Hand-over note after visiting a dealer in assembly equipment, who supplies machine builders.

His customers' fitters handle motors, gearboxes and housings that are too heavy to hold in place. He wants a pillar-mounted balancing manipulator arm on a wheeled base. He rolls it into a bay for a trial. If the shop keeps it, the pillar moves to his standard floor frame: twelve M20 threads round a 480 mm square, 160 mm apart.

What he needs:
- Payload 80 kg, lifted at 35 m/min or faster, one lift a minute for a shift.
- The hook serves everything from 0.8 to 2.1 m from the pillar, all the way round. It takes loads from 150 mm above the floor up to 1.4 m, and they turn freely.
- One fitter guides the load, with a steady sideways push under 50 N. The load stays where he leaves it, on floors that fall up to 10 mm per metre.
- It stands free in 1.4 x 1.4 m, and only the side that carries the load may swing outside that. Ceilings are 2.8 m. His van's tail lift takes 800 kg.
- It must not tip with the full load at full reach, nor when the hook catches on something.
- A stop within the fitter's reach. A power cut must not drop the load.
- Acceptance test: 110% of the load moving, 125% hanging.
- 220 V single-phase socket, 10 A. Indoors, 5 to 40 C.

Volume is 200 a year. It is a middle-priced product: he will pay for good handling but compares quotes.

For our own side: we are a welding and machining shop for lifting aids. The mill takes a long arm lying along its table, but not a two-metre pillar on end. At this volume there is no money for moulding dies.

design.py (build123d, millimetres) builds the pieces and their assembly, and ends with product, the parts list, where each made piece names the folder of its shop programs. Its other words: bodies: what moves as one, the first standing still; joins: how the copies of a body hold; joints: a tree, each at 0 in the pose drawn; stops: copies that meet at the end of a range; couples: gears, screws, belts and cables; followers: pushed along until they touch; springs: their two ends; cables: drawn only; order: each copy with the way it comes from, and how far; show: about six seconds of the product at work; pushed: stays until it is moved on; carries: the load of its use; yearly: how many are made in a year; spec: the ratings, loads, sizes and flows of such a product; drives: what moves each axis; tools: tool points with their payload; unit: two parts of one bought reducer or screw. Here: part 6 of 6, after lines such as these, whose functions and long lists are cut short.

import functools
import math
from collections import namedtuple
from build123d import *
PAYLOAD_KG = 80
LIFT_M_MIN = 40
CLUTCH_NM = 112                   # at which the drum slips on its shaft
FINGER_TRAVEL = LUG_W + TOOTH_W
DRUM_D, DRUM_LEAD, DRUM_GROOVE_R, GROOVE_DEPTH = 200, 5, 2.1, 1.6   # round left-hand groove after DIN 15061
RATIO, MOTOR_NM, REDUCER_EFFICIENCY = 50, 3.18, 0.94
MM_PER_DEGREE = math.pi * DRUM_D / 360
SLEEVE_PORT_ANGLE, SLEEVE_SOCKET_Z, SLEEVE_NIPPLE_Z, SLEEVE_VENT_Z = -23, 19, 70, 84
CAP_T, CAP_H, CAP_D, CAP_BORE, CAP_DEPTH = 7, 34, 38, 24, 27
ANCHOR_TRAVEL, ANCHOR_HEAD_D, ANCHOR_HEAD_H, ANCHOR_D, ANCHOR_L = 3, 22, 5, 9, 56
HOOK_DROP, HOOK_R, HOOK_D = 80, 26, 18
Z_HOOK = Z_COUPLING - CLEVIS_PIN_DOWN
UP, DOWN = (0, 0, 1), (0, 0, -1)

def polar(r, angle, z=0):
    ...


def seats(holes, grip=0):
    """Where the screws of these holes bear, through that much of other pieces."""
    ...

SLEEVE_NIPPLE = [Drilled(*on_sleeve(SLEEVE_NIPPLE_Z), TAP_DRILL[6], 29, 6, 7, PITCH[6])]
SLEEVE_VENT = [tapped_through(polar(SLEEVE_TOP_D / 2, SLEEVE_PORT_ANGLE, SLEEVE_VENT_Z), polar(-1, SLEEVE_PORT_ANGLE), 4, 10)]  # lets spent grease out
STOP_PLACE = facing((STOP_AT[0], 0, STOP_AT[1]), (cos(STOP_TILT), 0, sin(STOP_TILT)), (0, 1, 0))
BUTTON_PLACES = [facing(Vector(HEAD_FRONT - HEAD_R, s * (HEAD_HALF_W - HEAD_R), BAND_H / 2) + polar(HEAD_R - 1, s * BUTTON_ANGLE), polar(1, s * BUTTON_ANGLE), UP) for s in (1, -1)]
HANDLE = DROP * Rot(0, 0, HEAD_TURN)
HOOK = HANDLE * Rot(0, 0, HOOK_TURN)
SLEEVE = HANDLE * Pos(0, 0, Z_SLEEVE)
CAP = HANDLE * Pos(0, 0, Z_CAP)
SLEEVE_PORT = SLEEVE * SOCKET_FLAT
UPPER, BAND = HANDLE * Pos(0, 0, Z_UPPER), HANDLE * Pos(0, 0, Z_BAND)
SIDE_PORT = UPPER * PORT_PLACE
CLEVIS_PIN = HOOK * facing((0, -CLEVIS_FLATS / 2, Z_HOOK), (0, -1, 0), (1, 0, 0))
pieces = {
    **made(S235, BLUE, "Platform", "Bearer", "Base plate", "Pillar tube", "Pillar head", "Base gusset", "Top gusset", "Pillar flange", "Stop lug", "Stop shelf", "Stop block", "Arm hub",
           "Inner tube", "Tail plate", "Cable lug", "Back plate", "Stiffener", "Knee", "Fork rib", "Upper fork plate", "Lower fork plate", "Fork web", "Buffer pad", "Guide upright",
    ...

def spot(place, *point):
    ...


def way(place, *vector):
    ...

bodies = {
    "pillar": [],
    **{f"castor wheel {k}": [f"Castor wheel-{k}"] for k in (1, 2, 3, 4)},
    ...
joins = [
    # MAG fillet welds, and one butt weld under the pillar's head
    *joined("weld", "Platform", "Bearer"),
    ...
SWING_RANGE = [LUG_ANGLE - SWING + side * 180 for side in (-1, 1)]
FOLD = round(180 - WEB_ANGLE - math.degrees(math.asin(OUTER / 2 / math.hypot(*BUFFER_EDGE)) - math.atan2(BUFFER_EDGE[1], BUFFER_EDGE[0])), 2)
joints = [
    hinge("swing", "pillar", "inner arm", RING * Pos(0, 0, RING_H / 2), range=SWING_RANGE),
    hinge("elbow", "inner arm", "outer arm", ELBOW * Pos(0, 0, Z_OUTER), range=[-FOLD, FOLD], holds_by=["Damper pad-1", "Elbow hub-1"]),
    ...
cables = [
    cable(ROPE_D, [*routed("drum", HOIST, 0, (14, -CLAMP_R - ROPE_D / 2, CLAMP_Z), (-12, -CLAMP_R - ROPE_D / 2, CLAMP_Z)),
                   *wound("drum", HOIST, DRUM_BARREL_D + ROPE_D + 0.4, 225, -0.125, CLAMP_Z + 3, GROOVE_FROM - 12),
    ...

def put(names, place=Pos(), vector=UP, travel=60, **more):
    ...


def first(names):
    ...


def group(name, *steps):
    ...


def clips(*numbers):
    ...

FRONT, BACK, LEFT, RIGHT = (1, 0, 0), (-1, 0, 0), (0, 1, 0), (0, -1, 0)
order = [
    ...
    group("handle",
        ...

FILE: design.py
          group("upper shell", first("Upper shell"), put("Stop button", UPPER * STOP_PLACE), put("Stop button nut", UPPER * STOP_PLACE, DOWN, 22),
                put("Socket bezel", SIDE_PORT), put("Aux socket-4", SIDE_PORT), put("Socket nut", SIDE_PORT, DOWN, 12)),
          put("@upper shell", travel=160), put("Roof washer"), put("Roof screw"),
          # The slack switch's lead is threaded down the sleeve, and its plug and the stator's are led out through the socket's hole, before the shield goes on.
          # The rotor's plug goes down through the grommet and onto the board while the head is still open below the upper shell.
          group("sleeve", first("Swivel sleeve"), put("Swivel outer ring, Swivel inner ring", vector=DOWN, travel=80),
                put("Slip ring stator, Slip ring rotor", vector=DOWN, travel=70), put("Standoff", vector=DOWN, travel=70),
                put("Lead shield", vector=DOWN), put("Shield screw", vector=DOWN)),
          put("@sleeve", travel=120), put("Slip ring set screw", SLEEVE, polar(1, SLEEVE_PORT_ANGLE), 45), put("Thrust race, Thrust washer"), put("Swivel washer"), put("Swivel tab washer"), put("Swivel nut"),
          group("band", first("Head band"), put("Display", HANDLE, FRONT),
                *[step for k, p in enumerate(BUTTON_PLACES) for step in (put(f"Push button-{k + 1}", BAND * p), put(f"Button nut-{k + 1}", BAND * p, DOWN, 16))]),
          put("@band", vector=DOWN, travel=270), put("Lower shell", vector=DOWN, travel=220), put("Shell screw", vector=DOWN, travel=30),
          put("Grease nipple-2", SLEEVE * seats(SLEEVE_NIPPLE)[0]), put("Vent screw", SLEEVE * seats(SLEEVE_VENT)[0]),
          group("slack switch", first("Stop disc"), put("Slack switch", vector=DOWN), put("Slack switch screw", vector=DOWN)),
          put("@slack switch"),
          put("Swivel socket, Ring plug, Switch plug", SLEEVE_PORT, travel=30), put("Socket screw", SLEEVE_PORT, travel=30), put("Handle plug", SLEEVE_PORT), *clips(7),
          group("cap", first("Swivel cap"), put("Slack spring", vector=DOWN), put("Rope anchor", vector=DOWN, travel=70)),
          put("@cap"), put("Cap screw"),
          put("Coupling", vector=DOWN), put("Cross pin", HOOK, LEFT),
          put("Hook, Hook latch", vector=DOWN), put("Clevis pin", CLEVIS_PIN), put("Clevis clip", CLEVIS_PIN, BACK, 25)),
    put("@handle", vector=DOWN, travel=100),
    put("Test weight", HOOK, UP, 20, turn={"at": spot(HOOK, 0, 0, Z_HOOK - HOOK_DROP), "axis": way(HOOK, *RIGHT), "angle": 125}, aside={"Hook latch-1": [40 * v for v in way(HOOK, *LEFT)]}),
]

product = {
    "name": "Pillar-mounted balancing manipulator arm",
    "yearly": 200,
    "pieces": pieces,
    "bodies": bodies,
    "joins": joins,
    "joints": joints,
    # The finger lies where the lug last left it, against one pad. Over the last 24 degrees toward the other end, the lug slides it across to the other.
    "stops": [*[{"joint": "swing", "at": end, "between": ["Stop finger-1", "Stop lug-1"]} for end in SWING_RANGE],
              {"joint": "finger", "at": 0, "between": ["Stop finger-1", "Stop pad-1"]},
              {"joint": "finger", "at": -FINGER_TRAVEL, "between": ["Stop finger-1", "Stop pad-2"]},
              {"joint": "elbow", "at": FOLD, "between": ["Outer tube-1", "Buffer-1"]},
              {"joint": "elbow", "at": -FOLD, "between": ["Outer tube-1", "Buffer-2"]},
              {"joint": "slack", "at": 0, "between": ["Swivel cap-1", "Rope anchor-1"]},
              {"joint": "slack", "at": ANCHOR_TRAVEL, "between": ["Stop disc-1", "Rope anchor-1"]}],
    # The follower's pin runs in the rope's groove, as a nut on a left-handed screw.
    "couples": [{"follows": "lift", "drive": "drum", "ratio": MM_PER_DEGREE, "drum": "Drum-1"},
                {"follows": "rotor", "drive": "drum", "ratio": RATIO, "between": ["Reducer input-1", "Reducer output-1"], "unit": True},
                {"follows": "follower", "drive": "drum", "ratio": DRUM_LEAD / 360, "between": ["Follower pin-1", "Drum-1"], "left": True}],
    "followers": [{"joint": "finger", "between": ["Stop finger-1", "Stop lug-1"], "pushed": True}],
    "springs": [{"copy": "Slack spring-1", "from": ["swivel", spot(CAP, 0, 0, CAP_DEPTH)], "to": ["anchor", spot(CAP, 0, 0, ANCHOR_TRAVEL + ANCHOR_HEAD_H)]}],
    # Motor and gearing give 149 N m, of which the clutch passes 112. The load cell stops the lift at 90 kg, and the drive's torque limit holds the rope
    # to 1000 N; on a snag, a power cut or an emergency stop the clutch slips at 1120 N. The rear castors lift at 1230 N or more on a level floor, and at 1210 N on one that falls 10 mm per metre.
    "drives": [{"joint": "drum", "by": ["Motor stator-1", "Motor rotor-1"], "rated": CLUTCH_NM, "peak": CLUTCH_NM,
                "speed": round(LIFT_M_MIN * 1000 / 60 / MM_PER_DEGREE), "brake": True}],
    "tools": [{"on": "Hook-1", "at": spot(HOOK, 0, 0, Z_HOOK - HOOK_DROP - HOOK_R + HOOK_D / 2), "payload_kg": PAYLOAD_KG}],
    "carries": [{"on": ["Hook-1"], "newtons": round(9.81 * PAYLOAD_KG)}],
    "cables": cables,
    "order": order,
    "show": [{"move": {"drum": -100}, "seconds": 1},
             {"move": {"swing": -60, "elbow": 90, "yoke": 65, "swivel": 180}, "seconds": 1.8},
             {"move": {"drum": 300}, "seconds": 1.8},
             {"move": {"drum": 0, "swing": 0, "elbow": 0, "yoke": 0, "swivel": 0}, "seconds": 2}],
    "spec": {"grams": 811000, "volts": 220, "watts": 1100, "size": [None, None, 2523]},
}
